Steel fabricators have to bevel the edges of thick plate before welding. The plate is often too heavy to take to a machine, and grinding the edge by hand is slow and uneven. They need a portable plate beveling machine that one person carries to the plate, sets, and guides along the edge with both hands. It should leave a flat, clean face that can be welded without grinding. Wide bevels may take several passes.

The machine works in dry workshops, among steel chips and dust, for a few hours a day. Operators change the bevel width many times a shift, without tools. They change the angle less often, and one hand tool is acceptable for that. Worn cutting edges must be renewable on site. The machine must not restart by itself after a power failure, and must switch itself off when it stalls.

It is a mid-priced tool: buyers compare prices, but a machine that loses its setting costs them more. The maker builds small metalworking machines. Moulds and dies must open in one direction, without slides, and assembly is bench work by hand.

| Target or limit | Value |
|---|---|
| Yearly volume | 1,500 |
| Bevel angle, from the customers' weld procedures | any from 15 to 60 degrees |
| Width of bevel face, at every angle | up to 18 mm or more |
| One pass in mild steel, 10 mm face at 45 degrees | 1 m/min |
| Push that the locked width setting must hold | 1,000 N |
| Mass without cord | 23 kg at most |
| Size at any setting, without cord | 500 x 360 x 380 mm at most |
| Lifting force when carried, with jerks | 400 N |
| Sideways force on each handhold | 200 N |
| Supply | 230 V, 50 Hz, earthed CEE 7 socket, 16 A |
| Protection | IP20 |

---

**What the cut asks for**

A 10 mm face at 45 degrees removes a triangle of 10²/4 = 25 mm². At 1 m/min that is 417 mm³/s, and at roughly 2.5 J/mm³ for mild steel it takes about 1,040 W. Blunt edges need half as much again, so I choose 1,600 W.

I put the cutters straight on the shaft of a two-pole induction motor at 2,780 rpm. Torque is 1,600 / 291 = 5.5 Nm. On a 63 mm cutting circle that is 175 N on average, and the cutting speed is π x 0.063 x 2,780 = 550 m/min, which calls for coated carbide. The 1,000 N in the brief covers shocks and a leaning operator.

**Moving the plate's guides, not the motor**

Two guides at right angles form a V under the cutters. One rides on the plate's top, on rollers; the other slides along its edge. Raising the V widens the bevel, and turning it changes the angle.

| Choice | Alternative | Why it loses |
|---|---|---|
| Two-pole motor, direct | Four-pole motor at about 1,400 rpm | 11 Nm for the same power needs about twice the 7.9 kg of stator and rotor: some 28 kg in all |
| Two-pole motor, direct | Brushed motor with gears | Lighter, but adds brushes, gears and a gear housing among steel dust |
| V turns on the cutter cover | Motor swings over a fixed guide | The joint must hold the heaviest part of the machine |
| Pivot 18 mm below the V's corner | Pivot at the corner | An 18 mm face wanders 7.8 mm one way at 15 degrees and 4.5 mm the other at 60, so the cutters must be 30 mm wide |
| Extruded motor frame | Cast frame | 2 degrees of draft over 144 mm thickens each fin by 10 mm, at a pitch of 13 mm |

**A cutting width of 23 mm without a ridge**

With the low pivot, the face stays nearly centred on the cutters. Two bodies carry five square inserts each, 12.7 mm wide. Their rows overlap by 2.2 mm and cover 23.2 mm. The bodies are staggered by half a tooth, 36 degrees, so that the overlapping inserts pass each other. A key drives both, and one M10 screw clamps them. Flats on the spindle take a spanner while that screw is undone.

**Holding the width**

The cover is a bent hood welded between two 6 mm cheeks, which slide on the sides of the front shield's nose. An M8 screw with a 50 mm knob lifts it 1.25 mm a turn, over 12 mm of travel. Two collars on the screw carry the hood both up and down.

Two hand levers lock it. With 100 N at 63 mm, each gives 6.3 / (0.2 x 0.008) = 3.9 kN. The washers then hold 2 x 3.9 kN x 0.15 = 1.2 kN. The pads add an estimated 0.3 kN, because part of the clamp is spent bending each cheek across its 0.1 mm of play. The lever and knob threads are worked daily, so they run in steel inserts in the aluminium nose.

Unscrewed by hand, the levers alone would also let the cover off and bare the cutters. An M5 screw in the near cheek is therefore the cover's catch: its end stands 3.2 mm deep in an upright groove of the nose, which leaves the 12 mm of travel free. Only a hexagon key undoes it. Backed out five turns, it frees the cover but stays in the cheek.

**Holding the angle**

Each end of the V has a mounting whose round boss turns in an arch of the cheek. An M8 screw in a curved slot locks it, and the slot's ends are the stops at 15 and 60 degrees. An arch open below can't hold a boss up, so two pins in each mounting run in a groove of the cheek and keep the slack V on its pivot.

**A motor that stays tight when hot**

The 120 mm stator is shrunk into a 119.82 mm bore. At 100 K of rise the aluminium grows about 0.14 mm more than the steel, so some of the nominal 0.18 mm of grip remains. A bore at the top of its H8 tolerance could lose it, so a dog-point screw backs it up. The front bearing is located both ways and takes the cut. The rear one floats against a wave washer. A lip seal behind a close cap keeps chips from the front bearing.

**Carrying and guiding**

A leaning hoop is for lifting, and a tube skid for setting down. One grip stands on the hoop, the other on the cover. At the hoop's feet, 400 N acting 86 mm off gives 17 Nm a leg, or 30 MPa in the 22 x 2 tube, from the lean alone. The hoop's bow adds bending of the same order, still far below the 355 MPa yield of S355. A grip pushed at its outer end with 200 N puts 25 Nm, or 54 MPa, in its 20 x 2 stub.

**Pieces and processes at 1,500 a year**

| Pieces | Material | Process and what it asks |
|---|---|---|
| Motor frame | Aluminium 6063 | Extruded, sawn, bored; fins, rails and feet in one section |
| Shields | Aluminium A356 | Gravity die cast, machined; 2 degrees of draft, bearing seat and spigot open to one side |
| Spindle | 42CrMo4 | Turned, milled, ground |
| Cutters | Wear steel, 450 HB | Turned and milled hard, so no quench distorts the pockets |
| Guides | Wear steel, 450 HB | Laser cut, counterbored, ground; no threads of their own |
| Mountings | C45 | Turned, milled, tapped |
| Rollers, axles | C45, 16MnCr5 | Turned, hardened, ground |
| Hood, cheeks, roller brackets | S355 | Laser cut, the hood and brackets bent; sliding faces milled after the cover is welded |
| Hoop, stubs, skid | S355, skid S235 | Bent or sawn tube, welded |
| Fan cover | DC01 | Drawn in one stroke, pierced |
| Box cover, fan | ABS V0, PP | Injection moulded, without undercuts |
| Lead seal, box gasket | NBR, NBR foam | Die cut |

I buy the stator and rotor, bearings, inserts, levers, grips, switches, capacitor and fasteners.

**Electrics above the motor**

The control box sits on the frame's rails. Its board carries a 12 V supply and a current transformer for the overload trip. The latch that drops out when the mains fails is still to be designed. A thermostat in the winding opens at 130 °C.

Steel dust could bridge the mains contacts. A 3 mm foam gasket therefore lies between box cover and bottom plate, and the cover's screw posts stop on the plate when it is squeezed to 2 mm. The switches and lamps in the panel are sealed to IP65 in front.

**Order of assembly**

1. Fit inserts and bearing in the front shield, then the spindle with rotor and rear bearing, then seal and cap.
2. Shrink the stator into the frame, slide the frame on, and close it with the rear shield and three tie bolts.
3. Fit fan, fan cover and the welded carrying frame.
4. Fit seal, bottom plate, board, gasket and box cover.
5. Fit key, cutters, end washer and end screw.
6. Screw in the depth knob. Fit the mountings in the cover, then the guides, so that the mountings take their places from the cheeks.
7. Slide the cover on from the front, close its catch and fit the levers.

**Check against the brief**

| Target | Verdict |
|---|---|
| 15 to 60 degrees | Met, between the slot's ends |
| 18 mm face | Met at every angle: it takes at most 9.8 of the 12 mm of travel, and lies at most 1 mm off the middle of the 23.2 mm of inserts; 21 mm at 45 degrees |
| 1 m/min at 10 mm | To be tested |
| Width holds 1,000 N | About 1,500 N by estimate; to be tested |
| Angle kept when set down | Missed so far: a hard set-down can shift it, and the folding front foot is still to be designed |
| 23 kg | Met: 20.5 kg, which leaves 2.5 kg for the front foot, latch and trip circuit |
| 500 x 360 x 380 mm | Met: 446 x 323 x 312 mm at 45 degrees, about 340 mm high at 15 |
| 400 N lift | Met in the hoop, far below yield; brackets and their welds to be tested |
| 200 N on each handhold | Met in the stubs, 54 MPa, and in the hoop: across its top, 279 mm from its feet, 28 Nm or 48 MPa a leg; the hood's sheet and the hoop's wall under them to be tested |
| Supply | Met: about 10 A at full output, taking efficiency times power factor as 0.7; 16 A plug, 12.5 A fuse |
| No restart, stop on stall | Missed so far: latch and trip circuit still to be designed, then tested |
| IP20 | Grille holes are 8 mm; to be tested with the finger |
| Width without tools, angle with one | Met: levers and knob; a hexagon key |
| Edges renewed on site | Met: the cover draws off forward once its levers are out and its catch is undone |
| Face that needs no grinding | To be tested |
| A few hours a day in steel dust | Motor's heating at full load, and the seals, to be tested |
| Mid-priced, at 1,500 a year | Not costed; parts, tooling and labour to be priced before release |

The model doesn't yet have the folding front foot, or the latch and trip circuit.

Weak spots, which stay open until the change or test named is done:

- Set down at about 50 degrees or less, the machine can rest on its roller guide as well as the skid, so a hard set-down can shift the angle, and the need to keep a setting is missed there. Before release, a folding front foot must keep the roller guide off the floor at every angle; its room beside the plate and its mass have to be worked out.
- The width scale is true at 45 degrees only. At 15 and 60 degrees the depth stop allows a face wider than the cutters, so the operator must watch the width. A chart beside the scale must give the readings and the limit for each angle.
- At 60 degrees and full depth, the skid's rubber plugs can brush the plate, so the skid must start 3 mm further back.
- The gland alone anchors the cord, so before release it has to pass a pull and twist test.

design.py (build123d, millimetres) builds the pieces and their assembly, and ends with product, the parts list, where each made piece names the folder of its shop programs. Part 1 of 3:

FILE: design.py
"""Portable plate beveling machine: 230 V, 1600 W, bevels of 15 to 60 degrees and up to 21 mm wide."""
from math import cos, degrees, hypot, radians, sin, tan

from build123d import *


def polar(r, angle):
    return r * cos(radians(angle)), r * sin(radians(angle))


# Lengths run rearward from the front shield's face, heights upward from the spindle.
CLEAR = {3: 3.2, 4: 4.5, 5: 5.5, 6: 6.6, 8: 9, 10: 10.5}
PITCH = {4: 0.7, 5: 0.8, 6: 1, 8: 1.25, 10: 1.5}
WASHER_T, LOCK_WASHER_T = 1.6, {5: 1.2, 6: 1.6, 8: 2}
DRAFT, STOCK = 2, 1  # of both cast shields

# Motor frame
FRAME_AT, FRAME_L, FRAME_R, FRAME_NECK = 56, 144, 64, 127.5
FIN_R, FIN_ROOT, FIN_TIP, FIN_PITCH, FIN_SET_BACK = 73.5, 3, 2, 12, 2
FINS = [FIN_PITCH * k for k in (*range(-3, 5), 12, 13, *range(15, 19), *range(21, 25))]
RIB_ANGLE, RIB_R, RIB_W = 14 * FIN_PITCH, 72, 5
FOOT_Y, FOOT_Z, FOOT_W, FOOT_END = 41, -62.5, 18, 122
STUMP_Y, STUMP_Z, STUMP_R = 39, -52, 6.5  # what stays of a foot behind its bracket
RAIL_Y, RAIL_Z, RAIL_W, FRAME_THREAD = 24, 76, 12, 13  # rails and feet are tapped M6
LEAD_AT, LEAD_D, EARTH_AT, EARTH_TO = 72, 14, 92, 108
SEAL_FLAT, SEAL_D, SEAL_T, SEAL_HOLE = 68, 24, 10, 13
TAG_AT, TAG_L, TAG_W, TAG_T, RIVETS, RIVET_D = 73, 55, 31, 0.5, (78, 106), 2
CORE_AT, CORE_L, STATOR_D, STATOR_BORE, AIR_GAP = 83, 90, 120, 65, 0.3
FRAME_BORE, FRAME_STEP = 119.82, 118  # the core is shrunk in against the step, and stays tight when hot
FRONT_SPIGOT, REAR_SPIGOT, SPIGOT_L, SPIGOT_BORE = FRAME_STEP - 0.04, FRAME_BORE - 0.04, 3, 112
CORE_SPOT = (4.2, 2)  # drilled through the set screw's hole after shrinking
TIES, TIE_R, TIE_ANGLE, TIE_L, LUG_R = 3, 68.5, 30, 165, 5.5

# Front shield
SHIELD_R, SHIELD_REAR_R, BLEND = 69, 66.5, 3
FLANGE_R, FLANGE_T, FLANGE_W, FLANGE_H, FLANGE_WAIST, EAR_STEP = 80, 7, 114, 135, 28, 1
RECESS_AT, RECESS_W, RECESS_DEPTH = 13, 57, 2
LOBE_R, LOBES = 15, ((64.5, 45, 39), (64, -44, 55.5))  # radius, angle and length of each pair
CHIN_Z, CHIN_ANGLE = -53, 30
NOSE_L, NOSE_R, NOSE_W, WING_H, POST_W, POST_Z = 32, 29, 101.2, 20, 20, 45.5
MOUTH_AT, SPANNER_WAY = -28, 63  # the nose is cut back between its wings
HUB_R, HUB_FROM, HUB_TO, SHIELD_THREAD = 37, -4, 25, 14
LINER_D, LINER_L, LINER_CORE, KNOB_DRILL = 12, 12, 10.8, 19.5  # steel inserts, M8 in M12 x 1.25, in blind holes
FRONT_BEARING, FRONT_BEARING_AT, FRONT_SEAT, THROAT_D = (30, 62, 16), 2, 61.99, 42  # 6206 C3
CAP_D, CAP_T, CAP_BORE, CAP_PRESS = 50, 2.5, 30.6, 0.07  # keeps chips off the seal
LIP_SEAL, SEAL_SHOULDER, SEAL_LEAD = (30, 47, 7), -17.5, 0.9  # ISO 6194 seal and seat, greased between its lips
BORE_GROOVE = (65, 2.15)  # DIN 472 for 62 mm
TICK_W, TICK_DEPTH, TICK_L, WIDTH_TICKS = 0.6, 0.3, 9, (0, 5, 10, 15, 20)
ARROW_TIP, ARROW_L, BARB_L, BARB_ANGLE = (62.5, 10), 20, 6, 25  # the way that the cutters turn

# Rear shield, fan and fan cover
REAR_AT = FRAME_AT + FRAME_L
DISH_H, DISH_T, REAR_HUB_R, REAR_HUB_H, REAR_HOLE = 10, 4, 29, 21, 19.5
REAR_BEARING, REAR_BEARING_AT = (20, 47, 14), 200.5  # 6204 C3
WAVE_D, WAVE_BORE, WAVE_T, WAVES, WAVE_FITTED, WAVE_PRELOAD = 46.5, 38.5, 0.5, 3, 2.5, 0.3  # 4.5 high when free, 90 N as fitted
REAR_SEAT = REAR_BEARING_AT - REAR_AT + REAR_BEARING[2] + WAVE_FITTED
FAN_AT, FAN_R, FAN_H, FAN_T, FAN_BLADES, BLADE_L = 226, 62, 26, 2.4, 9, 40
FAN_HUB, FAN_HUB_D, FAN_SEAT, FAN_BORE, FAN_LAND, FAN_FLAT = 20, 22, 16, 15.9, 5.5, 6.5  # pressed on
FAN_CLIP_AT = FAN_AT + FAN_HUB + 0.2
COWL_R, COWL_L, COWL_T, COWL_CONE, COWL_BEND = 75.5, 75, 1, 17, 7
PADS, PAD_R, PAD_W, PAD_L, PAD_ANGLE, PAD_SCREW = 3, 75.7, 18, 11, 24, 5
GRILLE_HOLE, GRILLE = 8, [(x, y) for x in range(-44, 45, 11) for y in range(-44, 45, 11) if hypot(x, y) < 47]

# Spindle and cutters
SPINDLE_FROM, SPINDLE_TO, SHOULDER_AT, ARBOR_D, COLLAR_D, ROTOR_BORE = -76, 250, -40.5, 22, 36, 28
FLATS_AF, FLATS_L, END_THREAD = 26, 12.5, 25
FRONT_GROOVE, FAN_GROOVE = (28.6, 1.6), (15.2, 1.1)  # DIN 471 for 30 and 16 mm
KEY_W, KEY_L, KEY_FLOOR, KEYWAY_W, KEYWAY_TOP = 6, 32, 7.5, 6.06, 13.8  # DIN 6885
CUT_D, CUTTER_D, CUTTER_W, TEETH, TOOTH_W, WEB_D = 63, 60, 13.5, 5, 10, 56
STAGGER, GULLET_R, GULLET_DEPTH, RELIEF_D, LEDGE_FROM, LEDGE_H = 180 / TEETH, 2.2, 11.9, 3, 23.2, 3.6
INSERT_W, INSERT_T, INSERT_RELIEF, INSERT_AT = 12.7, 4.76, 15, 5.25  # ISO 1832 SDMT 120408
INSERT_HOLE, INSERT_SINK, INSERT_HEAD = 4.4, 6, 5.7
INSERT_R, INSERT_FOOT = (CUT_D - INSERT_W) / 2, INSERT_W - 2 * INSERT_T * tan(radians(INSERT_RELIEF))
POCKET = (INSERT_R - INSERT_FOOT / 2, -INSERT_T)
RELIEFS = [POCKET, (CUT_D / 2 - INSERT_W, 0.7)]  # free the insert's heel and its spare edge
LEDGE = [(h - INSERT_T, INSERT_AT + INSERT_FOOT / 2 + h * tan(radians(INSERT_RELIEF))) for h in (0, LEDGE_H)]  # the pocket's side wall
CUTTER_HUB_D, CUTTER_HUB_L, END_WASHER_T = 34, 9, 4

# Cutter cover, depth screw and lock levers
COVER_L, COVER_TOP, COVER_FLAT, COVER_SLOPE, COVER_W = 96, 53.5, 56, 30, 100.4
CHEEK_T, HOOD_T, HOOD_BEND, HOOD_BOTTOM, HOOD_GAP, STUB_ALONG = 6, 4, 4, -24.5, 1, 23
PIVOT, ARCH_R, CHEEK_EDGE, SWING = (-54.5, -50.5), 27.5, 22.5, (-15, 30)  # the swing gives bevels of 60 to 15 degrees
HOOD_SEAT = 1
SLIDE_W, SLIDE_L, SLIDE_FROM, SLIDE_TO, SLIDE_R, SLIDE_LEAD = NOSE_W + 0.2, NOSE_L + 1, 5, 40.5, 8, 0.8  # milled in the welded cover
LOCK_R, LOCK_ANGLE, SLOT_W = 36.5, 60, 8.6
DOWEL_D, DOWEL_L, DOWELS, TRACK_W, TRACK_DEPTH = 5, 10, (90, 115), 5.1, 3.2
DOWEL_PROUD, DOWEL_HOLE = 3, 7.5
LEVER, LEVER_SLOT, LEVER_SLOT_W, TRAVEL, INDEX_Z, INDEX_L = (-23, 29), 14, 8.1, 12, -1.5, 30
NEAR_TICKS, ANGLE_TICK_L = (37.5, 45), 17
FAR_TICKS = (15, 22.5, 30, 37.5, 45, 52.5, 60)
PIN_D, PIN_L, PIN_X = 10, 14, -12
VENT_D = 5
CATCH, CATCH_D, CATCH_SLOT, CATCH_DEPTH = (-8, 23), 5, 6, 5  # a screw in the near cheek, and its groove in the nose
STOP_PIN = (PIN_X, LEVER[1] - WING_H / 2 - PIN_X * tan(radians(DRAFT)) - TRAVEL - PIN_D / 2)
KNOB_X, KNOB_LIFT, KNOB_D, KNOB_H, KNOB_RIM, KNOB_HUB_D, KNOB_HUB_H = -14, 10.5, 50, 31.5, 12, 23, 18
KNOB_CAP, KNOB_FLUTES, FLUTE_R, FLUTE_DEPTH, DEPTH_COLLAR = 20, 7, 9, 1, 12
DEPTH_NECK, NECK_PLAY, DEPTH_FLANGE_T, DEPTH_THREAD, KNURL_D, KNURL_L = 7.5, 0.5, 3, 21, 10, 24
STUD_D, STUD_H, STUD_THREAD = 13.5, 8.5, 20
LEVER_SWING = (155, 170)  # until the near and the far handle meet the guides
PULL, SHANK_D = 4, 8  # a handle lifts off its serration
HANDLE_FROM, HANDLE_TO, HANDLE_R, HANDLE_W, HEAD_D, HEAD_H, SOCKET_AF, SOCKET_DEPTH = 6, 30, 9, 10, 13, 4, 6, 2.8
HANDLE_ARM = [(0, 12), (55, 41), (58.5, 38.5), (66, 42), (63, 49.5), (0, 25)]

# Guides and rollers, from the pivot, square to the V
MOUNT_R, MOUNT_T, MOUNT_SPAN, BOSS_R, BOSS_H = 42.5, 11, COVER_W - 0.4, ARCH_R - 0.05, 5
GUIDE_T, WINDOW_W, WINDOW_R, COUNTERBORE = 7.8, 66, 5, (9.5, 5.4)  # ground from 8 mm plate
PLAIN_SEAT, PLAIN_L, PLAIN_FROM, PLAIN_TO, PLAIN_WINDOW = 20.5, 180, -28.5, 16.5, -12
ROLLER_SEAT, GUIDE_L, GUIDE_FROM, GUIDE_BEVEL = 21.5, 221, -6.5, 4
GUIDE_TO, GUIDE_WINDOW, GUIDE_WAIST, WAIST_L = 67, 20, 48, 170
PLAIN_SCREWS, GUIDE_SCREWS, MOUNT_THREAD, MOUNT_Y = (-20, 6), (4, 18), 9.5, (MOUNT_SPAN - MOUNT_T) / 2
FORK_AT, FORK_MID, FORK_L, FORK_W, FORK_T, FORK_BEND = 98, 34, 76.5, 12.5, 4, 3.2
EAR_L, EAR_H, EAR_UNDER, NOTCH_W, NOTCH_H, AXLE, AXLE_D = 39, 17.5, 2.5, 7, 7.5, (31, 9), 8
FORK_BOLTS = [(5.5, -26), (5.5, 26)]
ROLLER_D, ROLLER_ROOT, ROLLER_RIBS, ROLLER_PITCH, ROLLER_RIB, ROLLER_EDGE, ROLLER_HUB, ROLLER_L = 35, 30, 11, 6.3, 3.3, 0.8, 19, 67.3
AXIS_Z = (GUIDE_TO - ROLLER_SEAT + GUIDE_T) * sin(radians(45)) - PIVOT[1]
AXLE_PLAY, AXLE_PRESS, BUSH_D, BUSH_L = 0.04, 0.03, 10, 12

# Carrying frame and grips
HOOP_R, HOOP_D, HOOP_WALL, HOOP_CENTRE, HOOP_LEAN = 147.5, 22, 2, (42, 72.5), 18
SLEEVE_D, SLEEVE_FROM, SLEEVE_ARC = 33, 119, 75  # glued round the coated hoop along a slit
STUB_D, STUB_WALL, STUB_ANGLE, STUB_SPLAY, STUB_LEAN, COPE_D = 20, 2, 41.5, 8, 16.5, 22.3
GRIP_L, GRIP_D, GRIP_WAIST, GRIP_RIBS, GRIP_PITCH, GUARD_D, GUARD_T = 109, 32, 29, 10, 9.5, 45, 10
HOOP_GRIP_AT, COVER_GRIP_AT = 27.5, 16
GRIP_BORE, GRIP_DEPTH = 18.5, 104
ANGLE_AT, ANGLE_L, ANGLE_W, ANGLE_H, ANGLE_T, ANGLE_BEND, ANGLE_Y, FOOT_SCREWS = 60, 60, 35, 30, 4, 3.2, 67.5, 44
ANGLE_HOLE = 7.5  # play for the welded frame
SKID_D, SKID_WALL, SKID_Y, SKID_TO, SKID_BEND, SKID_ARCH = 16, 1.5, 58.5, 287, 38, 2
SKID_FROM, PLUG_D, PLUG_H = 50.5, 16.6, 5
PLUG_L, PLUG_BORE, PLUG_SHANK, BARB_D, BARBS = 10, 9, 12, 13.8, (3, 6, 9)
SKID_Z = FOOT_Z - ANGLE_T - SKID_D / 2

# Control box, from the middle of its bottom plate's upper face
BOX_X, PLATE_T, BOX_L, BOX_W, BOX_END_R, BOX_SIDE_R, BOX_WALL = 137, 3, 200, 169, 294, 480, 2.5
BOX_ROWS = [(0, 0.3), (27.5, 1.5), (66.5, 25)]  # height and inset
PANEL_Z, PANEL_L, PANEL_W, PANEL_RECESS, RIDGE, EAVE, ROOF_DROP = 50.5, 165, 37, 0.6, (40.5, 64.5), (90, 47.5), 12
ROCKER_X, ROCKER_HOLE, BUTTON_X, BUTTON_HOLE, LAMP_X, LAMP_Y, LAMP_HOLE, LAMP_D = 63.5, (28, 22), 9, 22.3, -31, 9, 12.3, 12  # IEC 60947-5-1 button hole
STEM_X, STEM_D, STEM_L = 8.5, 2.4, 22  # each button works its contact by a stem
BOX_SCREWS = [(x, y) for x in (-60, 60) for y in (-66, 66)]
BOX_POST, POST_HOLE, BOX_INSERT = 14, 8, (8.1, 12.7)
GASKET_W, GASKET_T, GASKET_GAP = 3, 3, 2  # foam, squeezed under the cover's rim until the posts meet the plate
RAIL_SCREWS = [(x, y) for x in (-71, 55) for y in (-RAIL_Y, RAIL_Y)]
GLAND, GLAND_D, GLAND_SPLAY, ELBOW_DROP, ELBOW_R, SPIRAL_FROM, SPIRAL_L = (-38, 66), 18.6, 30, 17, 12, 36, 50  # PG11 gland
EARTHS, LUG_L, LUG_BARREL = [(-72, 48), (-56, 40)], 12, 4.2  # DIN 46234 ring terminals
BLOCK_X, BLOCK_STUDS, FUSE_X, FUSE_Z, FUSE_D, FUSE_L = -85, 52, 85, 9, 6.3, 32
CAPACITOR, CAPACITOR_D, CAPACITOR_L = (45, 43, 22), 40, 70
HOLDER_W, HOLDER_L, HOLDER_H, HOLDER_BEND, HOLDER_STUDS = 24, 28, 34, 2.5, [(21, -6), (21, 6)]
BOARD_Y, BOARD_L, BOARD_W, BOARD_T, BOARD_Z, STANDOFF_D = -47, 102, 62, 1.6, 7, 4.2
BOARD_SCREWS = [*[(x, y) for x in (-46.5, 46.5) for y in (-26.5, 26.5)], (-7, -11)]
MAINS_PINS = [(34, 7.62 * k - 1) for k in range(4)]  # neutral, motor neutral, live, motor live
SUPPLY_AT, SUPPLY, SENSOR_AT, SENSOR, SENSOR_HOLE = (20.5, -18), (37, 24, 15), (-21, -18), (11, 24, 24), 9.5
BUTTON_PINS = [(2.5 * k - 38.5, 27) for k in range(4)]
LAMP_PINS, THERMOSTAT_PINS = ([(-47, y + 2.5 * k) for k in range(ways)] for y, ways in ((14, 3), (4.5, 2)))

UP = (Align.CENTER, Align.CENTER, Align.MIN)
DOWN = (Align.CENTER, Align.CENTER, Align.MAX)


def turned(*points):
    """A half section of (radius, z), revolved about z."""
    with BuildPart() as p:
        with BuildSketch(Plane.XZ):
            Polygon(*points, align=None)
        revolve(axis=Axis.Z)
    return p.part


def stepped(start, *steps):
    """A round bar from z = start, in steps of (diameter, end)."""
    starts = [start, *(end for _, end in steps)]
    return turned((0, start), *[(d / 2, z) for (d, end), begin in zip(steps, starts) for z in (begin, end)], (0, starts[-1]))


def bent_strip(points, thickness, radius):
    """The section of a bent sheet: points run anticlockwise along its outside."""
    with BuildSketch() as s:
        with BuildLine():
            FilletPolyline(*points, radius=radius + thickness)
            offset(amount=thickness, side=Side.LEFT)
        make_face()
    return s.sketch


def radial(angle, r, z):
    """A place on a round piece, with its z pointing outward."""
    return Rot(0, 0, angle) * Pos(r, 0, z) * Rot(0, 90, 0)


def make_ring(bore, outside, length):
    with BuildPart() as p:
        with BuildSketch():
            Circle(outside / 2)
            Circle(bore / 2, mode=Mode.SUBTRACT)
        extrude(amount=length)
    return p.part


def frame_section(bore):
    with BuildSketch() as fin:
        Polygon((FRAME_R - 1, -FIN_ROOT / 2), (FIN_R, -FIN_TIP / 2), (FIN_R, FIN_TIP / 2), (FRAME_R - 1, FIN_ROOT / 2), align=None)
        fillet(fin.vertices().group_by(Axis.X)[-1], 0.9)
    with BuildSketch() as s:
        for y, z, width in ((FOOT_Y, FOOT_Z, FOOT_W), (RAIL_Y, RAIL_Z, RAIL_W)):
            with Locations((-y, z / 2), (y, z / 2)):
                RectangleRounded(width, abs(z), 1)
        Circle(FRAME_R)
        Rectangle(SEAL_D, SEAL_FLAT, align=(Align.CENTER, Align.MIN))
        with Locations(*[Rot(0, 0, a) for a in FINS]):
            add(fin.sketch)
        with Locations(Rot(0, 0, RIB_ANGLE)):
            Rectangle(RIB_R, RIB_W, align=(Align.MIN, Align.CENTER))
        Circle(bore / 2, mode=Mode.SUBTRACT)
    return s.sketch


EARTH_HOLE, STATOR_HOLE = (radial(90, SEAL_FLAT, z - FRAME_AT) for z in (EARTH_AT, CORE_AT + CORE_L / 2))
RAIL_HOLES = [Pos(y, 0) * radial(90, RAIL_Z, BOX_X + x - FRAME_AT) for x, y in RAIL_SCREWS]
FOOT_HOLES = [Pos(y, 0) * radial(-90, -FOOT_Z, ANGLE_AT + (ANGLE_L + x) / 2 - FRAME_AT) for x in (-FOOT_SCREWS, FOOT_SCREWS) for y in (-FOOT_Y, FOOT_Y)]


def make_motor_frame():
    with BuildPart() as p:
        extrude(frame_section(FRAME_STEP), FRAME_L)
        with Locations((0, 0, CORE_AT - FRAME_AT)):
            Cylinder(FRAME_BORE / 2, FRAME_L, align=UP, mode=Mode.SUBTRACT)
        chamfer([p.faces().sort_by(Axis.Z)[k].inner_wires().edge() for k in (0, -1)], 0.5)
        with Locations((0, 0, 0), (0, 0, FRAME_L - FIN_SET_BACK)):
            add(make_ring(FRAME_NECK, 200, FIN_SET_BACK), mode=Mode.SUBTRACT)
        with BuildSketch(Plane.XZ.offset(-STUMP_Z)):
            with Locations((0, FOOT_END - FRAME_AT)), GridLocations(2 * (STUMP_Y + FOOT_W), 0, 2, 1):
                RectangleRounded(2 * FOOT_W, FRAME_L, STUMP_R, align=(Align.CENTER, Align.MIN))
        extrude(amount=FOOT_W, mode=Mode.SUBTRACT)
        with Locations(*RAIL_HOLES, *FOOT_HOLES):
            Hole(3, FRAME_THREAD)
        with Locations(radial(90, SEAL_FLAT, LEAD_AT - FRAME_AT)):
            Hole(LEAD_D / 2, 10)
        with Locations(EARTH_HOLE):
            Hole(2, 10)
        with Locations(STATOR_HOLE):
            Hole(2.5, 10)
        with Locations(*[radial(RIB_ANGLE, RIB_R, z - FRAME_AT) for z in RIVETS]):
            Hole(RIVET_D / 2, 6)
    return p.part


def make_rating_plate():
    with BuildPart() as p:
        with BuildSketch():
            RectangleRounded(TAG_L, TAG_W, 1, align=(Align.MIN, Align.CENTER))
            with Locations(*[(x - TAG_AT, 0) for x in RIVETS]):
                Circle(RIVET_D / 2 + 0.2, mode=Mode.SUBTRACT)
        extrude(amount=TAG_T)
    return p.part

def front_shield_casting():
    with BuildSketch() as flange:
        Circle(FLANGE_R)
        with Locations((0, FLANGE_WAIST)):
            Rectangle(200, FLANGE_H / 2 - FLANGE_WAIST, align=(Align.CENTER, Align.MIN), mode=Mode.INTERSECT)
        RectangleRounded(FLANGE_W, FLANGE_H, 3)
    with BuildPart() as p:
        Cone(SHIELD_R, SHIELD_REAR_R, FRAME_AT + 2 * BLEND, align=UP)
        for r, angle, length in LOBES:
            with BuildPart(mode=Mode.PRIVATE) as lobe:
                Cone(LOBE_R, LOBE_R - length * tan(radians(DRAFT)), length, align=UP, rotation=(0, 0, 180))
                fillet(lobe.edges().sort_by(Axis.Z)[-1], BLEND)
            with Locations(*[Rot(0, 0, a) * Pos(r, 0) for a in (angle, 180 - angle)]):
                add(lobe.part)
            fillet(p.edges(Select.NEW), BLEND)
        with PolarLocations(TIE_R, TIES, TIE_ANGLE):
            Cone(LUG_R + 2, LUG_R, FRAME_AT + 2 * BLEND, align=UP, rotation=(0, 0, 180))
        fillet(p.edges(Select.NEW), BLEND)
        with BuildSketch(Plane.XY.offset(RECESS_AT)):
            Rectangle(RECESS_W, FLANGE_R, align=(Align.CENTER, Align.MIN))
        extrude(amount=FRAME_AT, taper=-DRAFT, mode=Mode.SUBTRACT)
        Cone(SHIELD_R - RECESS_DEPTH, SHIELD_REAR_R - RECESS_DEPTH, FRAME_AT + 2 * BLEND, align=UP)
        split(bisect_by=Plane.XY.offset(FRAME_AT + STOCK), keep=Keep.BOTTOM)
        with BuildSketch():
            add(flange.sketch)
            Circle(FLANGE_R, mode=Mode.INTERSECT)
        extrude(amount=EAR_STEP)
        with BuildSketch(Plane.XY.offset(EAR_STEP)):
            add(flange.sketch)
        extrude(amount=FLANGE_T - EAR_STEP, taper=DRAFT)
        add(turned((0, 0), (HUB_R, 0), (HUB_R - 0.5, HUB_FROM), (0, HUB_FROM)))
        with BuildSketch() as nose:
            Circle(NOSE_R)
            Rectangle(POST_W, POST_Z, align=(Align.CENTER, Align.MIN))
            with Locations((0, LEVER[1])):
                Rectangle(NOSE_W + 5, WING_H)
            fillet(nose.vertices().filter_by(lambda v: v.Y > 1), 2)
        extrude(amount=-NOSE_L - STOCK, taper=DRAFT)
        with BuildSketch():  # stock on the two strips where the cheeks slide
            add(p.faces().filter_by_position(Axis.Z, 0, 0))
            Rectangle(NOSE_W + 1, 2 * FLANGE_R, mode=Mode.SUBTRACT)
        extrude(amount=-STOCK)
        with BuildSketch(Plane.XY.offset(FRAME_AT)):
            Circle(FRAME_R)
        extrude(amount=SPIGOT_L + STOCK, taper=40)
        with BuildSketch(Plane.XZ) as room:
            seat, throat, end = FRONT_BEARING[1] / 2 - 1.5, THROAT_D / 2 - 1.5, FRAME_AT + SPIGOT_L + STOCK
            Polygon((0, -NOSE_L - STOCK), (throat - 1, -NOSE_L - STOCK), (throat, FRONT_BEARING_AT + STOCK), (seat - 1, FRONT_BEARING_AT + STOCK),
                    (seat, HUB_TO), (HUB_R, HUB_TO), (HUB_R + 1, FLANGE_T), (SPIGOT_BORE / 2 - 2, FLANGE_T), (SPIGOT_BORE / 2, end), (0, end), align=None)
            fillet(room.vertices().filter_by(lambda v: v.Y == FLANGE_T), 7)
            fillet(room.vertices().filter_by(lambda v: v.Y == FRONT_BEARING_AT + STOCK), 2)
        revolve(axis=Axis.Z, mode=Mode.SUBTRACT)
        with Locations(Pos(0, CHIN_Z, 0) * Rot(CHIN_ANGLE, 0, 0)):  # the chin clears the plate at 60 degrees
            Box(200, 60, 120, align=(Align.CENTER, Align.MAX, Align.CENTER), mode=Mode.SUBTRACT)
    return p.part


def width_ticks():
    """Where the index line points at each bevel width, at 45 degrees."""
    corner = PIVOT[1] + (PLAIN_SEAT - GUIDE_T + ROLLER_SEAT + AXLE[1] - ROLLER_D / 2) * sin(radians(45))
    return [Pos(-FLANGE_W / 2 - TICK_L, INDEX_Z - CUT_D / 2 - corner + width / 2) for width in WIDTH_TICKS]


def shield_marks():
    """Place and length of each stroke: the width scale, and the arrow for the cutters' rotation."""
    arrow = [(Pos(ARROW_TIP) * Rot(0, 0, angle - 90), length) for angle, length in ((0, ARROW_L), (-BARB_ANGLE, BARB_L), (BARB_ANGLE, BARB_L))]
    return [(at, TICK_L) for at in width_ticks()] + arrow


def vee_tick(length):
    """The groove of a 90 degree engraving point, along x under z = 0."""
    with BuildPart() as p:
        with BuildSketch(Plane.YZ):
            Polygon((0, -TICK_DEPTH), (TICK_W, TICK_DEPTH), (-TICK_W, TICK_DEPTH), align=None)
        extrude(amount=length)
    return p.part


LEVER_HOLES = [Pos(0, LEVER[1]) * radial(a, NOSE_W / 2, LEVER[0]) for a in (0, 180)]
KNOB_HOLE = radial(90, POST_Z, KNOB_X)
TIE_HOLES = [at * Pos(0, 0, FRAME_AT) for at in PolarLocations(TIE_R, TIES, TIE_ANGLE)]
PAD_HOLES = [at * radial(0, PAD_R - COWL_T, PAD_SCREW) for at in PolarLocations(0, PADS, PAD_ANGLE)]


def make_front_shield():
    bearing_end, seal_r, cap_end = FRONT_BEARING_AT + FRONT_BEARING[2], LIP_SEAL[1] / 2, MOUTH_AT + CAP_T
    with BuildPart() as p:
        add(front_shield_casting())
        add(stepped(-NOSE_L, (200, FRAME_AT), (FRONT_SPIGOT, FRAME_AT + SPIGOT_L)), mode=Mode.INTERSECT)
        add(stepped(-NOSE_L, (CAP_D, cap_end), (LIP_SEAL[1], SEAL_SHOULDER), (THROAT_D, FRONT_BEARING_AT), (FRONT_SEAT, bearing_end),
                    (BORE_GROOVE[0], bearing_end + BORE_GROOVE[1]), (FRONT_SEAT, HUB_TO)), mode=Mode.SUBTRACT)
        with Locations((0, 0, cap_end)):
            Cone(seal_r + SEAL_LEAD * tan(radians(30)), seal_r, SEAL_LEAD, align=UP, mode=Mode.SUBTRACT)
        with Locations((0, 0, MOUTH_AT)):
            Box(SPANNER_WAY, 200, 40, align=DOWN, mode=Mode.SUBTRACT)
        with PolarLocations(NOSE_W / 2, 2):
            Box(40, 200, 40, align=(Align.MIN, Align.CENTER, Align.MAX), mode=Mode.SUBTRACT)
        with Locations((-NOSE_W / 2, LEVER[1], CATCH[0])):  # the catch runs up and down in it
            Box(2 * CATCH_DEPTH, 2 * WING_H, CATCH_SLOT, mode=Mode.SUBTRACT)
        with Locations(*LEVER_HOLES, KNOB_HOLE):
            Hole(LINER_D / 2, SHIELD_THREAD)
        with Locations(KNOB_HOLE):
            add(turned((0, 0), (0, -KNOB_DRILL - 0.3 * LINER_CORE), (LINER_CORE / 2, -KNOB_DRILL), (LINER_CORE / 2, 0)), mode=Mode.SUBTRACT)
        with Locations(*TIE_HOLES):
            Hole(2.5, SHIELD_THREAD)
        for place, length in shield_marks():
            with Locations(place * Rot(180, 0, 0)):
                add(vee_tick(length), mode=Mode.SUBTRACT)
    return p.part


def make_nose_cap():
    with BuildPart() as p:
        Cylinder((CAP_D + CAP_PRESS) / 2, CAP_T, align=UP)
        chamfer(p.edges().sort_by(Axis.Z)[-1], 0.3)
        Hole(CAP_BORE / 2)
    return p.part


def rear_shield_casting():
    floor, seat = REAR_SEAT - STOCK, REAR_BEARING[1] / 2 - 1.5
    with BuildPart() as p:
        with BuildSketch(Plane.XY.offset(-STOCK)) as rim:
            Circle(FRAME_R)
            with PolarLocations(TIE_R - 5, TIES, TIE_ANGLE):
                SlotCenterToCenter(10, 2 * LUG_R)
            with PolarLocations(0, PADS, PAD_ANGLE):
                Rectangle(PAD_R, 11, align=(Align.MIN, Align.CENTER))
            with PolarLocations(0, PADS, PAD_ANGLE), PolarLocations(0, 7, 2 * FIN_PITCH, 7 * FIN_PITCH):
                Rectangle(FIN_R, FIN_ROOT + 0.5, align=(Align.MIN, Align.CENTER))
        extrude(amount=DISH_H + STOCK, taper=DRAFT)
        with BuildSketch(Plane.XZ) as hub:
            Polygon((0, -SPIGOT_L - STOCK), (REAR_SPIGOT / 2 + STOCK, -SPIGOT_L - STOCK), (FRAME_R - 0.5, -STOCK), (FRAME_R - 2, DISH_H),
                    (REAR_HUB_R + 1, DISH_H), (REAR_HUB_R, REAR_HUB_H), (0, REAR_HUB_H), align=None)
            fillet(hub.vertices().filter_by(lambda v: abs(v.X - REAR_HUB_R) < 2), 3)
        revolve(axis=Axis.Z)
        with BuildSketch(Plane.XZ) as room:
            Polygon((REAR_HUB_R, -SPIGOT_L - STOCK), (SPIGOT_BORE / 2, -SPIGOT_L - STOCK), (SPIGOT_BORE / 2 - 0.5, DISH_H - DISH_T),
                    (REAR_HUB_R + 0.5, DISH_H - DISH_T), align=None)
            Polygon((0, -SPIGOT_L - STOCK), (seat, -SPIGOT_L - STOCK), (seat - 1, floor), (0, floor), align=None)
            fillet(room.vertices().filter_by(lambda v: v.X > 0 and v.Y > 0), 3)
        revolve(axis=Axis.Z, mode=Mode.SUBTRACT)
    return p.part


def make_rear_shield():
    with BuildPart() as p:
        add(rear_shield_casting())
        add(stepped(-SPIGOT_L, (REAR_SPIGOT, 0), (2 * (PAD_R - COWL_T), REAR_HUB_H)), mode=Mode.INTERSECT)
        add(stepped(-SPIGOT_L, (REAR_BEARING[1], REAR_SEAT), (REAR_HOLE, REAR_HUB_H)), mode=Mode.SUBTRACT)
        with PolarLocations(TIE_R, TIES, TIE_ANGLE):
            Hole(CLEAR[5] / 2)
        with Locations(*PAD_HOLES):
            Hole(2, 9)
    return p.part


def spindle_steps():
    """Diameter and end of each step; the bearing, rotor and fan seats are press fits."""
    return [(ARBOR_D - 0.02, SHOULDER_AT), (FRONT_BEARING[0] - 0.04, FRONT_BEARING_AT), (FRONT_BEARING[0] + 0.01, FRONT_BEARING_AT + FRONT_BEARING[2]),
            (COLLAR_D, CORE_AT), (ROTOR_BORE + 0.05, CORE_AT + CORE_L), (26, REAR_BEARING_AT), (REAR_BEARING[0] + 0.01, REAR_BEARING_AT + REAR_BEARING[2]),
            (REAR_HOLE - 1, FAN_AT), (FAN_SEAT, SPINDLE_TO)]


def make_spindle():
    with BuildPart() as p:
        add(stepped(SPINDLE_FROM, *spindle_steps()))
        chamfer([f.outer_wire().edge() for f in p.faces().filter_by(Plane.XY) if f.area > 10], 0.5)
        for (d, width), z in ((FRONT_GROOVE, FRONT_BEARING_AT - FRONT_GROOVE[1]), (FAN_GROOVE, FAN_CLIP_AT)):
            with Locations((0, 0, z)):
                add(make_ring(d, 40, width), mode=Mode.SUBTRACT)
        with BuildSketch(Plane.YZ.offset(KEY_FLOOR)):
            with Locations((0, SPINDLE_FROM)):
                SlotOverall(2 * KEY_L, KEY_W, rotation=90)
        extrude(amount=KEY_W, mode=Mode.SUBTRACT)
        with Locations((0, 0, SHOULDER_AT)), PolarLocations(FLATS_AF / 2, 2):
            Box(5, 30, FLATS_L, align=(Align.MIN, Align.CENTER, Align.MIN), mode=Mode.SUBTRACT)
        with Locations((FAN_FLAT, 0, FAN_AT)):
            Box(5, 30, 30, align=(Align.MIN, Align.CENTER, Align.MIN), mode=Mode.SUBTRACT)
        with Locations((0, 0, SPINDLE_FROM)):
            Hole(5, END_THREAD)
    return p.part


def make_fan():
    with BuildPart() as p:
        with BuildSketch():
            Circle(FAN_R)
        extrude(amount=FAN_T, taper=1)
        with BuildSketch():
            with PolarLocations(FAN_R - BLADE_L / 2 - 1, FAN_BLADES):
                Rectangle(BLADE_L, FAN_T)
        extrude(amount=FAN_H, taper=0.8)
        with BuildSketch():
            Circle(FAN_HUB_D / 2)
        extrude(amount=FAN_HUB, taper=1)
        fillet(p.faces().filter_by(Plane.XY).sort_by(Axis.Z)[1].inner_wires().edges(), FAN_T / 3)
        with BuildSketch(Plane.XY.offset(FAN_HUB / 2)):
            Circle(FAN_BORE / 2)
            split(bisect_by=Plane.YZ.offset(FAN_FLAT), keep=Keep.BOTTOM)
        land = extrude(amount=FAN_LAND / 2, both=True, mode=Mode.SUBTRACT)
        extrude(land.faces().filter_by(Plane.XY), (FAN_HUB - FAN_LAND) / 2, taper=-0.6, mode=Mode.SUBTRACT)
    return p.part


def cowl_form(inset, start=0):
    """The fan cover as a solid, set in from its outside."""
    with BuildPart() as p:
        with BuildSketch(Plane.XZ) as s:
            with Locations((0, start)):
                Rectangle(COWL_R - inset, COWL_L - inset - start, align=Align.MIN)
            chamfer(s.vertices().sort_by_distance((COWL_R, COWL_L))[0], COWL_CONE - inset * (1 - tan(radians(22.5))))
            fillet(s.vertices().filter_by(lambda v: v.X > 1 and v.Y > 1), COWL_BEND - inset)
        revolve(axis=Axis.Z)
        with BuildPart(mode=Mode.PRIVATE) as pad:  # a flat under each screw
            with BuildSketch(Plane.YZ.offset(PAD_R - inset - 2)):
                Rectangle(PAD_W + 4, 2 * PAD_L + 4)
            extrude(amount=2, taper=45)
            split(bisect_by=Plane.XY.offset(start))
        with PolarLocations(0, PADS, PAD_ANGLE):
            add(pad.part)
    return p.part


def make_fan_cover():
    with BuildPart() as p:
        add(cowl_form(0))
        add(cowl_form(COWL_T), mode=Mode.SUBTRACT)
        with BuildSketch(Plane.XY.offset(COWL_L)):
            with Locations(*GRILLE):
                RectangleRounded(GRILLE_HOLE, GRILLE_HOLE, 1)
        extrude(amount=-COWL_T, mode=Mode.SUBTRACT)
        with Locations(*PAD_HOLES):
            Hole(CLEAR[4] / 2, 3)
    return p.part


def gullet():
    """From the rim along the insert's seat, up its back wall, round the chip room and out."""
    with BuildLine() as line:
        edge = Line((CUT_D / 2 + 4, POCKET[1]), POCKET)
        for length, angle in ((10.5, 90 + INSERT_RELIEF), (6.2, 122), (20, 51)):
            edge = PolarLine(edge @ 1, length, angle)
        fillet(line.vertices().sort_by(Axis.Y)[2:4], GULLET_R)
    return line.wire()


def cutter_body(stagger):
    """From the face where both cutters meet; its teeth stand turned from the keyway by stagger."""
    with BuildPart() as pocket:
        with BuildSketch():
            with BuildLine():
                add(gullet())
                Polyline(gullet() @ 1, (CUT_D, CUT_D / 3), gullet() @ 0)
            make_face()
        extrude(amount=GULLET_DEPTH, dir=(0, 0, 1))
        with BuildSketch(Plane.YZ.offset(LEDGE_FROM)):
            Polygon(*LEDGE, *[(y, CUTTER_W) for y, _ in LEDGE[::-1]], align=None)
        extrude(amount=INSERT_W, mode=Mode.SUBTRACT)
        with Locations(*RELIEFS):
            Cylinder(RELIEF_D / 2, CUTTER_W, align=UP)
        with Locations(Pos(INSERT_R, 0, INSERT_AT) * Rot(90, 0, 0)):
            Cylinder(2, 20, align=UP)
    with BuildPart() as p:
        add(stepped(0, (CUTTER_D, TOOTH_W), (WEB_D, CUTTER_W), (CUTTER_HUB_D, CUTTER_W + CUTTER_HUB_L)))
        Hole(ARBOR_D / 2)
        chamfer(p.faces().sort_by(Axis.Z)[0].inner_wires().edges(), 0.5)
        Box(KEYWAY_TOP, KEYWAY_W, KEY_L, align=(Align.MIN, Align.CENTER, Align.MIN), mode=Mode.SUBTRACT)
        with PolarLocations(0, TEETH, stagger):
            add(pocket.part, mode=Mode.SUBTRACT)
    return p.part


def make_inner_cutter():
    with BuildPart() as p:
        add(cutter_body(STAGGER))
        split(bisect_by=Plane.XY.offset(CUTTER_W), keep=Keep.BOTTOM)
        with Locations((0, 0, CUTTER_W)):
            CounterSinkHole(ARBOR_D / 2, ARBOR_D / 2 + 0.5, counter_sink_angle=90)
    return p.part


def make_outer_cutter():
    with BuildPart() as p:
        add(cutter_body(0))
        mirror(about=Plane.XY, mode=Mode.REPLACE)
    return p.part


def make_end_washer():
    with BuildPart() as p:
        Cylinder(CUTTER_HUB_D / 2, END_WASHER_T, align=UP)
        chamfer(p.edges().sort_by(Axis.Z)[-1], 1)
        Hole(CLEAR[10] / 2)
    return p.part


def cover_line(rear, bottom):
    return [(rear, COVER_TOP), (-COVER_FLAT, COVER_TOP), (-COVER_L, COVER_TOP - (COVER_L - COVER_FLAT) * tan(radians(COVER_SLOPE))), (-COVER_L, bottom)]


def lever_slot(stock=0):
    with BuildSketch() as s:
        with Locations((LEVER[0], LEVER[1] - (LEVER_SLOT_W - 8 + LEVER_SLOT) / 2)):
            SlotCenterToCenter(LEVER_SLOT, LEVER_SLOT_W - 2 * stock, rotation=90)
    return s.sketch


def dowel_track():
    """The middle of the groove that goes on from the angle slot, on a cheek's inner face."""
    start = LOCK_ANGLE - SWING[0]
    with BuildLine() as path:
        CenterArc(PIVOT, LOCK_R, start, DOWELS[1] - SWING[0] + 1 - start)
    return path.edge()


def cheek_outline(stock=0):
    play = (SLOT_W - 8) / 2
    with BuildSketch() as s:
        with BuildLine():
            top = FilletPolyline(*cover_line(stock, -70), radius=HOOD_BEND + HOOD_T)
            Polyline(top @ 1, (stock, -70), top @ 0)
        make_face()
        for angle, side in ((135 - SWING[1], Align.MIN), (45 - SWING[0], Align.MAX)):  # room for the guides at both ends of their swing
            with Locations(Pos(PIVOT) * Rot(0, 0, angle) * Pos(CHEEK_EDGE, 0)):
                Rectangle(80, 80, align=(Align.MAX, side), mode=Mode.SUBTRACT)
        with Locations(PIVOT):
            Circle(ARCH_R - stock, mode=Mode.SUBTRACT)
        with BuildLine(mode=Mode.PRIVATE) as path:
            CenterArc(PIVOT, LOCK_R, LOCK_ANGLE - SWING[1] + degrees(play / LOCK_R), SWING[1] - SWING[0] - 2 * degrees(play / LOCK_R))
        SlotArc(path.edge(), SLOT_W, mode=Mode.SUBTRACT)
        add(lever_slot(stock), mode=Mode.SUBTRACT)
    return s.sketch


def angle_ticks(angles):
    """Place and length of each mark; that for 45 degrees stands upright."""
    return [(Pos(PIVOT) * Rot(0, 0, 45 + a) * Pos(ARCH_R, 0), ANGLE_TICK_L) for a in angles]


def near_ticks():
    return angle_ticks(NEAR_TICKS) + [(Pos(-INDEX_L, INDEX_Z), INDEX_L)]


def cheek_plate(ticks):
    """Its inner face lies on z = 0."""
    with BuildPart() as p:
        extrude(cheek_outline(), CHEEK_T, dir=(0, 0, 1))
        chamfer(p.edges().group_by(Axis.X)[-1].sort_by(Axis.Z)[0], SLIDE_LEAD)
        with BuildSketch():
            add(bent_strip(cover_line(1, HOOD_BOTTOM), HOOD_T, HOOD_BEND))
            with Locations((-COVER_L, HOOD_BOTTOM)):
                Circle(HOOD_T)
        extrude(amount=HOOD_SEAT, dir=(0, 0, 1), mode=Mode.SUBTRACT)
        with BuildSketch():
            SlotArc(dowel_track(), TRACK_W)
        extrude(amount=TRACK_DEPTH, dir=(0, 0, 1), mode=Mode.SUBTRACT)
        with BuildSketch(Plane.YZ):
            with Locations(((SLIDE_FROM + SLIDE_TO) / 2, (SLIDE_W - COVER_W) / 2 - SLIDE_R)):
                SlotCenterToCenter(SLIDE_TO - SLIDE_FROM, 2 * SLIDE_R)
        extrude(amount=-SLIDE_L, mode=Mode.SUBTRACT)
        for place, length in ticks:
            with Locations(Pos(0, 0, CHEEK_T) * place):
                add(vee_tick(length), mode=Mode.SUBTRACT)
    return p.part


def make_near_cheek():
    with BuildPart() as p:
        add(cheek_plate(near_ticks()))
        with Locations(CATCH):
            Hole(CATCH_D / 2)
    return p.part


def make_far_cheek():
    with BuildPart() as p:
        add(cheek_plate(angle_ticks(FAR_TICKS)))
        with Locations(STOP_PIN):
            Hole(PIN_D / 2)
        mirror(about=Plane.XY, mode=Mode.REPLACE)
    return p.part


STUB_ON_HOOD = Pos(-COVER_FLAT, 0, COVER_TOP) * Rot(0, -COVER_SLOPE, 0) * Pos(-STUB_ALONG, 0)

def make_hood():
    with BuildPart() as p:
        with BuildSketch(Plane.XZ):
            add(bent_strip(cover_line(-HOOD_GAP, HOOD_BOTTOM), HOOD_T, HOOD_BEND))
        extrude(amount=COVER_W / 2 + HOOD_SEAT, both=True)
        with BuildSketch(Plane.XY.offset(COVER_TOP)):
            SlotCenterToCenter(-2 * KNOB_X + 1, SLOT_W)
        extrude(amount=-HOOD_T, mode=Mode.SUBTRACT)
        with Locations(STUB_ON_HOOD):
            Hole(VENT_D / 2, HOOD_T)
    return p.part

def make_cover_stub():
    return make_ring(STUB_D - 2 * STUB_WALL, STUB_D, COVER_GRIP_AT + GRIP_DEPTH)


def make_depth_screw():
    under = -HOOD_T - DEPTH_FLANGE_T
    with BuildPart() as p:
        add(stepped(under - DEPTH_THREAD, (8, under), (DEPTH_COLLAR, -HOOD_T), (DEPTH_NECK, NECK_PLAY), (DEPTH_COLLAR, KNOB_LIFT), (KNURL_D, KNOB_LIFT + KNURL_L)))
        chamfer([p.edges().sort_by(Axis.Z)[k] for k in (0, -1)], 0.8)
    return p.part


def make_depth_knob():
    with BuildPart() as p:
        with BuildSketch(Plane.XY.offset(KNOB_HUB_H + KNOB_RIM / 2)) as rim:
            Circle(KNOB_D / 2)
            with PolarLocations(KNOB_D / 2 + FLUTE_R - FLUTE_DEPTH, KNOB_FLUTES):
                Circle(FLUTE_R, mode=Mode.SUBTRACT)
            fillet(rim.vertices(), 7)
        extrude(amount=KNOB_RIM / 2, both=True, taper=2)
        fillet(p.edges().group_by(Axis.Z)[0] + p.edges().group_by(Axis.Z)[-1], 4)
        add(turned((0, 0), (KNOB_HUB_D / 2 - 0.2, 0), (KNOB_HUB_D / 2 + 0.2, KNOB_HUB_H), (KNOB_D / 2 - 6, KNOB_HUB_H + KNOB_RIM),
                   (KNOB_CAP / 2, KNOB_H), (KNOB_CAP / 2, KNOB_H - 0.5), (0, KNOB_H - 0.5)))
        with Locations((0, 0, -KNOB_LIFT)):
            add(make_depth_screw(), mode=Mode.SUBTRACT)
    return p.part


def mounting_holes(z):
    return [*[Pos(x, PLAIN_SEAT, z) * Rot(90, 0, 0) for x in PLAIN_SCREWS], *[Pos(ROLLER_SEAT, -y, z) * Rot(0, -90, 0) for y in GUIDE_SCREWS]]


def make_near_mounting():
    with BuildPart() as p:
        add(stepped(0, (2 * MOUNT_R, MOUNT_T), (2 * BOSS_R, MOUNT_T + BOSS_H)))
        chamfer([f.outer_wire().edge() for f in p.faces().filter_by(Plane.XY)], 1)
        with BuildSketch():
            with Locations((PLAIN_TO, PLAIN_SEAT), (ROLLER_SEAT, -GUIDE_FROM)):
                Rectangle(80, 80, align=Align.MAX)
            with Locations((PLAIN_FROM, 0)):
                Rectangle(20, 100, align=(Align.MAX, Align.CENTER))
        extrude(amount=MOUNT_T + BOSS_H, mode=Mode.SUBTRACT)
        with PolarLocations(LOCK_R, 2, LOCK_ANGLE - 45, 180):
            Hole(4)
        with Locations(*[(*polar(LOCK_R, angle - 45), MOUNT_T) for angle in DOWELS]):
            Hole(DOWEL_D / 2, DOWEL_HOLE)
        with Locations(*mounting_holes(MOUNT_T / 2)):
            Hole(2.5, MOUNT_THREAD)
        with Locations((0, 0, MOUNT_T + BOSS_H)), PolarLocations(PLAIN_SEAT, 2, 45, 90):
            add(vee_tick(BOSS_R - PLAIN_SEAT), mode=Mode.SUBTRACT)
    return p.part


def make_far_mounting():
    with BuildPart() as p:
        add(make_near_mounting())
        mirror(about=Plane.XY, mode=Mode.REPLACE)
    return p.part


PLAIN_HOLES = [(x, y) for x in (-MOUNT_Y, MOUNT_Y) for y in PLAIN_SCREWS]
GUIDE_HOLES = [(x, y) for x in (-MOUNT_Y, MOUNT_Y) for y in GUIDE_SCREWS]
FORK_HOLES = [(side * (FORK_AT + x), FORK_MID + y) for side in (1, -1) for x, y in FORK_BOLTS]


def make_plain_guide():
    with BuildPart() as p:
        with BuildSketch():
            with Locations((0, PLAIN_FROM)):
                Rectangle(PLAIN_L, PLAIN_TO - PLAIN_FROM, align=(Align.CENTER, Align.MIN))
            with Locations((0, PLAIN_WINDOW)):
                RectangleRounded(WINDOW_W, 50, WINDOW_R, align=(Align.CENTER, Align.MIN), mode=Mode.SUBTRACT)
        extrude(amount=GUIDE_T)
        with Locations(*PLAIN_HOLES), Locations(Rot(180, 0, 0)):
            CounterBoreHole(CLEAR[5] / 2, COUNTERBORE[0] / 2, COUNTERBORE[1])
    return p.part


def make_roller_guide():
    with BuildPart() as p:
        with Locations((0, GUIDE_FROM)):
            Box(GUIDE_L, GUIDE_TO - GUIDE_FROM, GUIDE_T, align=(Align.CENTER, Align.MIN, Align.MIN))
        chamfer(p.edges().group_by(Axis.Y)[0].sort_by(Axis.Z)[0], GUIDE_BEVEL)
        with BuildSketch():
            with Locations((0, GUIDE_WINDOW)):
                RectangleRounded(WINDOW_W, 50, WINDOW_R, align=(Align.CENTER, Align.MAX))
            with Locations((0, GUIDE_WAIST)):
                RectangleRounded(WAIST_L, 50, WINDOW_R, align=(Align.CENTER, Align.MIN))
        extrude(amount=GUIDE_T, mode=Mode.SUBTRACT)
        with Locations(*GUIDE_HOLES, *FORK_HOLES), Locations(Rot(180, 0, 0)):
            CounterBoreHole(CLEAR[5] / 2, COUNTERBORE[0] / 2, COUNTERBORE[1])
    return p.part


def ear_outline(start):
    """One ear of the roller bracket, from the height start upward; the notch relieves the bend."""
    with BuildSketch() as s:
        Polygon((0, start), (FORK_W, start), (FORK_W, NOTCH_H), (FORK_W + NOTCH_W, NOTCH_H), (FORK_W + NOTCH_W, EAR_UNDER),
                (EAR_L, EAR_UNDER), (EAR_L, EAR_H), (0, EAR_H), align=None)
        fillet(s.vertices().filter_by(lambda v: v.X == EAR_L or v.Y == EAR_H), 4.5)
        fillet(s.vertices().filter_by(lambda v: v.X == FORK_W + NOTCH_W), 1.4)
    return s.sketch


def make_roller_bracket():
    bend_top = FORK_T + FORK_BEND
    with BuildPart() as p:
        with BuildSketch(Plane.YZ):
            add(bent_strip([(-FORK_L / 2, NOTCH_H), (-FORK_L / 2, 0), (FORK_L / 2, 0), (FORK_L / 2, NOTCH_H)], FORK_T, FORK_BEND))
        extrude(amount=FORK_W, dir=(1, 0, 0))
        with BuildSketch(Plane.XZ.offset(-FORK_L / 2), Plane.XZ.offset(FORK_L / 2 - FORK_T)):
            add(ear_outline(bend_top))
            with Locations(AXLE):
                Circle(AXLE_D / 2, mode=Mode.SUBTRACT)
        extrude(amount=FORK_T)
        with Locations(*FORK_BOLTS):
            Hole(CLEAR[5] / 2)
    return p.part


def make_roller():
    with BuildPart() as p:
        with BuildSketch(Plane.XZ) as s:
            with GridLocations(0, ROLLER_PITCH, 1, ROLLER_RIBS):
                Rectangle(ROLLER_D / 2, ROLLER_RIB, align=(Align.MIN, Align.CENTER))
            Rectangle(ROLLER_ROOT / 2, (ROLLER_RIBS - 1) * ROLLER_PITCH, align=(Align.MIN, Align.CENTER))
            Rectangle(ROLLER_HUB / 2, ROLLER_L, align=(Align.MIN, Align.CENTER))
            fillet(s.vertices().group_by(Axis.X)[-2], (ROLLER_PITCH - ROLLER_RIB) / 2 - 0.01)
            chamfer(s.vertices().group_by(Axis.X)[-1], ROLLER_EDGE)
        revolve(axis=Axis.Z)
        Hole(BUSH_D / 2)
    return p.part


def make_roller_axle():
    with BuildPart() as p:
        add(stepped(-FORK_L / 2, (AXLE_D - AXLE_PLAY, FORK_L / 2 - FORK_T), (AXLE_D + AXLE_PRESS, FORK_L / 2)))
        chamfer([p.edges().sort_by(Axis.Z)[k] for k in (0, -1)], 0.3)
    return p.part


STUB_ON_HOOP = Rot(0, 0, STUB_ANGLE) * Pos(HOOP_R, 0) * Rot(0, 180 - STUB_SPLAY, 0)


def make_hoop():
    with BuildPart() as p:
        Torus(HOOP_R, HOOP_D / 2, rotation=(0, 0, -90))
        Torus(HOOP_R, HOOP_D / 2 - HOOP_WALL, rotation=(0, 0, -90), mode=Mode.SUBTRACT)
        Box(2 * ANGLE_Y, 2 * HOOP_R, 2 * HOOP_D, align=(Align.CENTER, Align.MAX, Align.CENTER), mode=Mode.SUBTRACT)
        with Locations(STUB_ON_HOOP):
            Cylinder(VENT_D / 2, HOOP_D, align=UP, mode=Mode.SUBTRACT)
    return p.part


def make_hoop_sleeve():
    with BuildPart() as p:
        with BuildSketch(Plane.XZ):
            with Locations((HOOP_R, 0)):
                Circle(SLEEVE_D / 2)
                Circle(HOOP_D / 2, mode=Mode.SUBTRACT)
        revolve(axis=Axis.Z, revolution_arc=SLEEVE_ARC)
    return p.part


def make_hoop_stub():
    with BuildPart() as p:
        add(make_ring(STUB_D - 2 * STUB_WALL, STUB_D, HOOP_GRIP_AT + GRIP_DEPTH))
        Cylinder(COPE_D / 2, 60, rotation=(90 + STUB_LEAN, 0, 0), mode=Mode.SUBTRACT)
    return p.part


def make_frame_bracket():
    with BuildPart() as p:
        with BuildSketch(Plane.YZ):
            add(bent_strip([(0, ANGLE_H), (0, 0), (ANGLE_W, 0)], ANGLE_T, ANGLE_BEND))
        extrude(amount=ANGLE_L / 2, both=True)
        with Locations((0, ANGLE_Y - FOOT_Y)), GridLocations(FOOT_SCREWS, 0, 2, 1):
            Hole(ANGLE_HOLE / 2)
    return p.part


def make_skid():
    with BuildPart() as p:
        with BuildLine() as path:
            for y in (-SKID_Y, SKID_Y):
                FilletPolyline((SKID_FROM, y, SKID_Z), (SKID_TO, y, SKID_Z), (SKID_TO, y, SKID_ARCH), radius=SKID_BEND)
            ThreePointArc((SKID_TO, -SKID_Y, SKID_ARCH), (SKID_TO, 0, SKID_ARCH + SKID_Y), (SKID_TO, SKID_Y, SKID_ARCH))
        with BuildSketch(Plane.YZ.offset(SKID_FROM)):
            with Locations((-SKID_Y, SKID_Z)):
                Circle(SKID_D / 2)
                Circle(SKID_D / 2 - SKID_WALL, mode=Mode.SUBTRACT)
        sweep(path=path.wire())
    return p.part


def box_plan(inset):
    with BuildSketch() as s:
        Rectangle(2 * BOX_L, 2 * BOX_L)
        for side in (-1, 1):
            with Locations((side * (BOX_END_R - BOX_L / 2), 0)):
                Circle(BOX_END_R - inset, mode=Mode.INTERSECT)
            with Locations((0, side * (BOX_SIDE_R - BOX_W / 2))):
                Circle(BOX_SIDE_R - inset, mode=Mode.INTERSECT)
        fillet(s.vertices().filter_by(lambda v: abs(v.Y) > 1), 2)
    return s.sketch


def box_form(wall):
    """The box cover as a solid, set in by wall: barrel sides, and two arched ridges beside a flat panel."""
    floor = PANEL_Z - wall if wall else PANEL_Z + PANEL_RECESS
    with BuildPart() as p:
        for z, inset in BOX_ROWS:
            with BuildSketch(Plane.XY.offset(max(z - wall / 4, 0))):
                add(box_plan(inset + wall))
        loft(ruled=True)
        for x, drop in ((-BOX_L / 2, ROOF_DROP), (0, 0), (BOX_L / 2, ROOF_DROP)):
            half = [(EAVE[0], -1), (EAVE[0], EAVE[1] - drop - wall), (RIDGE[0], RIDGE[1] - drop - 1.15 * wall), (PANEL_W / 2 + 0.5 + wall / 4, floor)]
            with BuildSketch(Plane.YZ.offset(x)) as roof:
                Polygon(*half, *[(-y, z) for y, z in reversed(half)], align=None)
                fillet(roof.vertices().group_by(Axis.Y)[-1], 6 - wall)
        loft(mode=Mode.INTERSECT)
    return p.part


def box_room():
    """The inside of the box cover, round its four screw posts."""
    with BuildPart() as p:
        add(box_form(BOX_WALL))
        with Locations(*BOX_SCREWS):
            add(turned((POST_HOLE / 2 + 0.05, 0), (BOX_POST / 2, 0), (BOX_POST / 2 + 0.6, 60), (POST_HOLE / 2 - 0.5, 60)), mode=Mode.SUBTRACT)
    return p.part


def gasket_ring(high):
    """Along the rim of the box cover, and a little wider than its wall."""
    with BuildPart() as p:
        with BuildSketch():
            add(box_plan(0))
            add(box_plan(GASKET_W), mode=Mode.SUBTRACT)
        extrude(amount=high)
    return p.part


def make_box_gasket():
    return gasket_ring(GASKET_T)


def make_box_cover():
    with BuildPart() as p:
        add(box_form(0))
        add(box_room(), mode=Mode.SUBTRACT)
        add(gasket_ring(GASKET_GAP), mode=Mode.SUBTRACT)
        with Locations((0, 0, PANEL_Z)):
            Box(PANEL_L, PANEL_W, 1, align=UP, mode=Mode.SUBTRACT)
        with BuildSketch(Plane.XY.offset(PANEL_Z)):
            with Locations((ROCKER_X, 0)):
                Rectangle(*ROCKER_HOLE)
            with Locations((BUTTON_X, 0)):
                Circle(BUTTON_HOLE / 2)
            with Locations((LAMP_X, -LAMP_Y), (LAMP_X, LAMP_Y)):
                Circle(LAMP_HOLE / 2)
        extrude(amount=-BOX_WALL, mode=Mode.SUBTRACT)
    return p.part
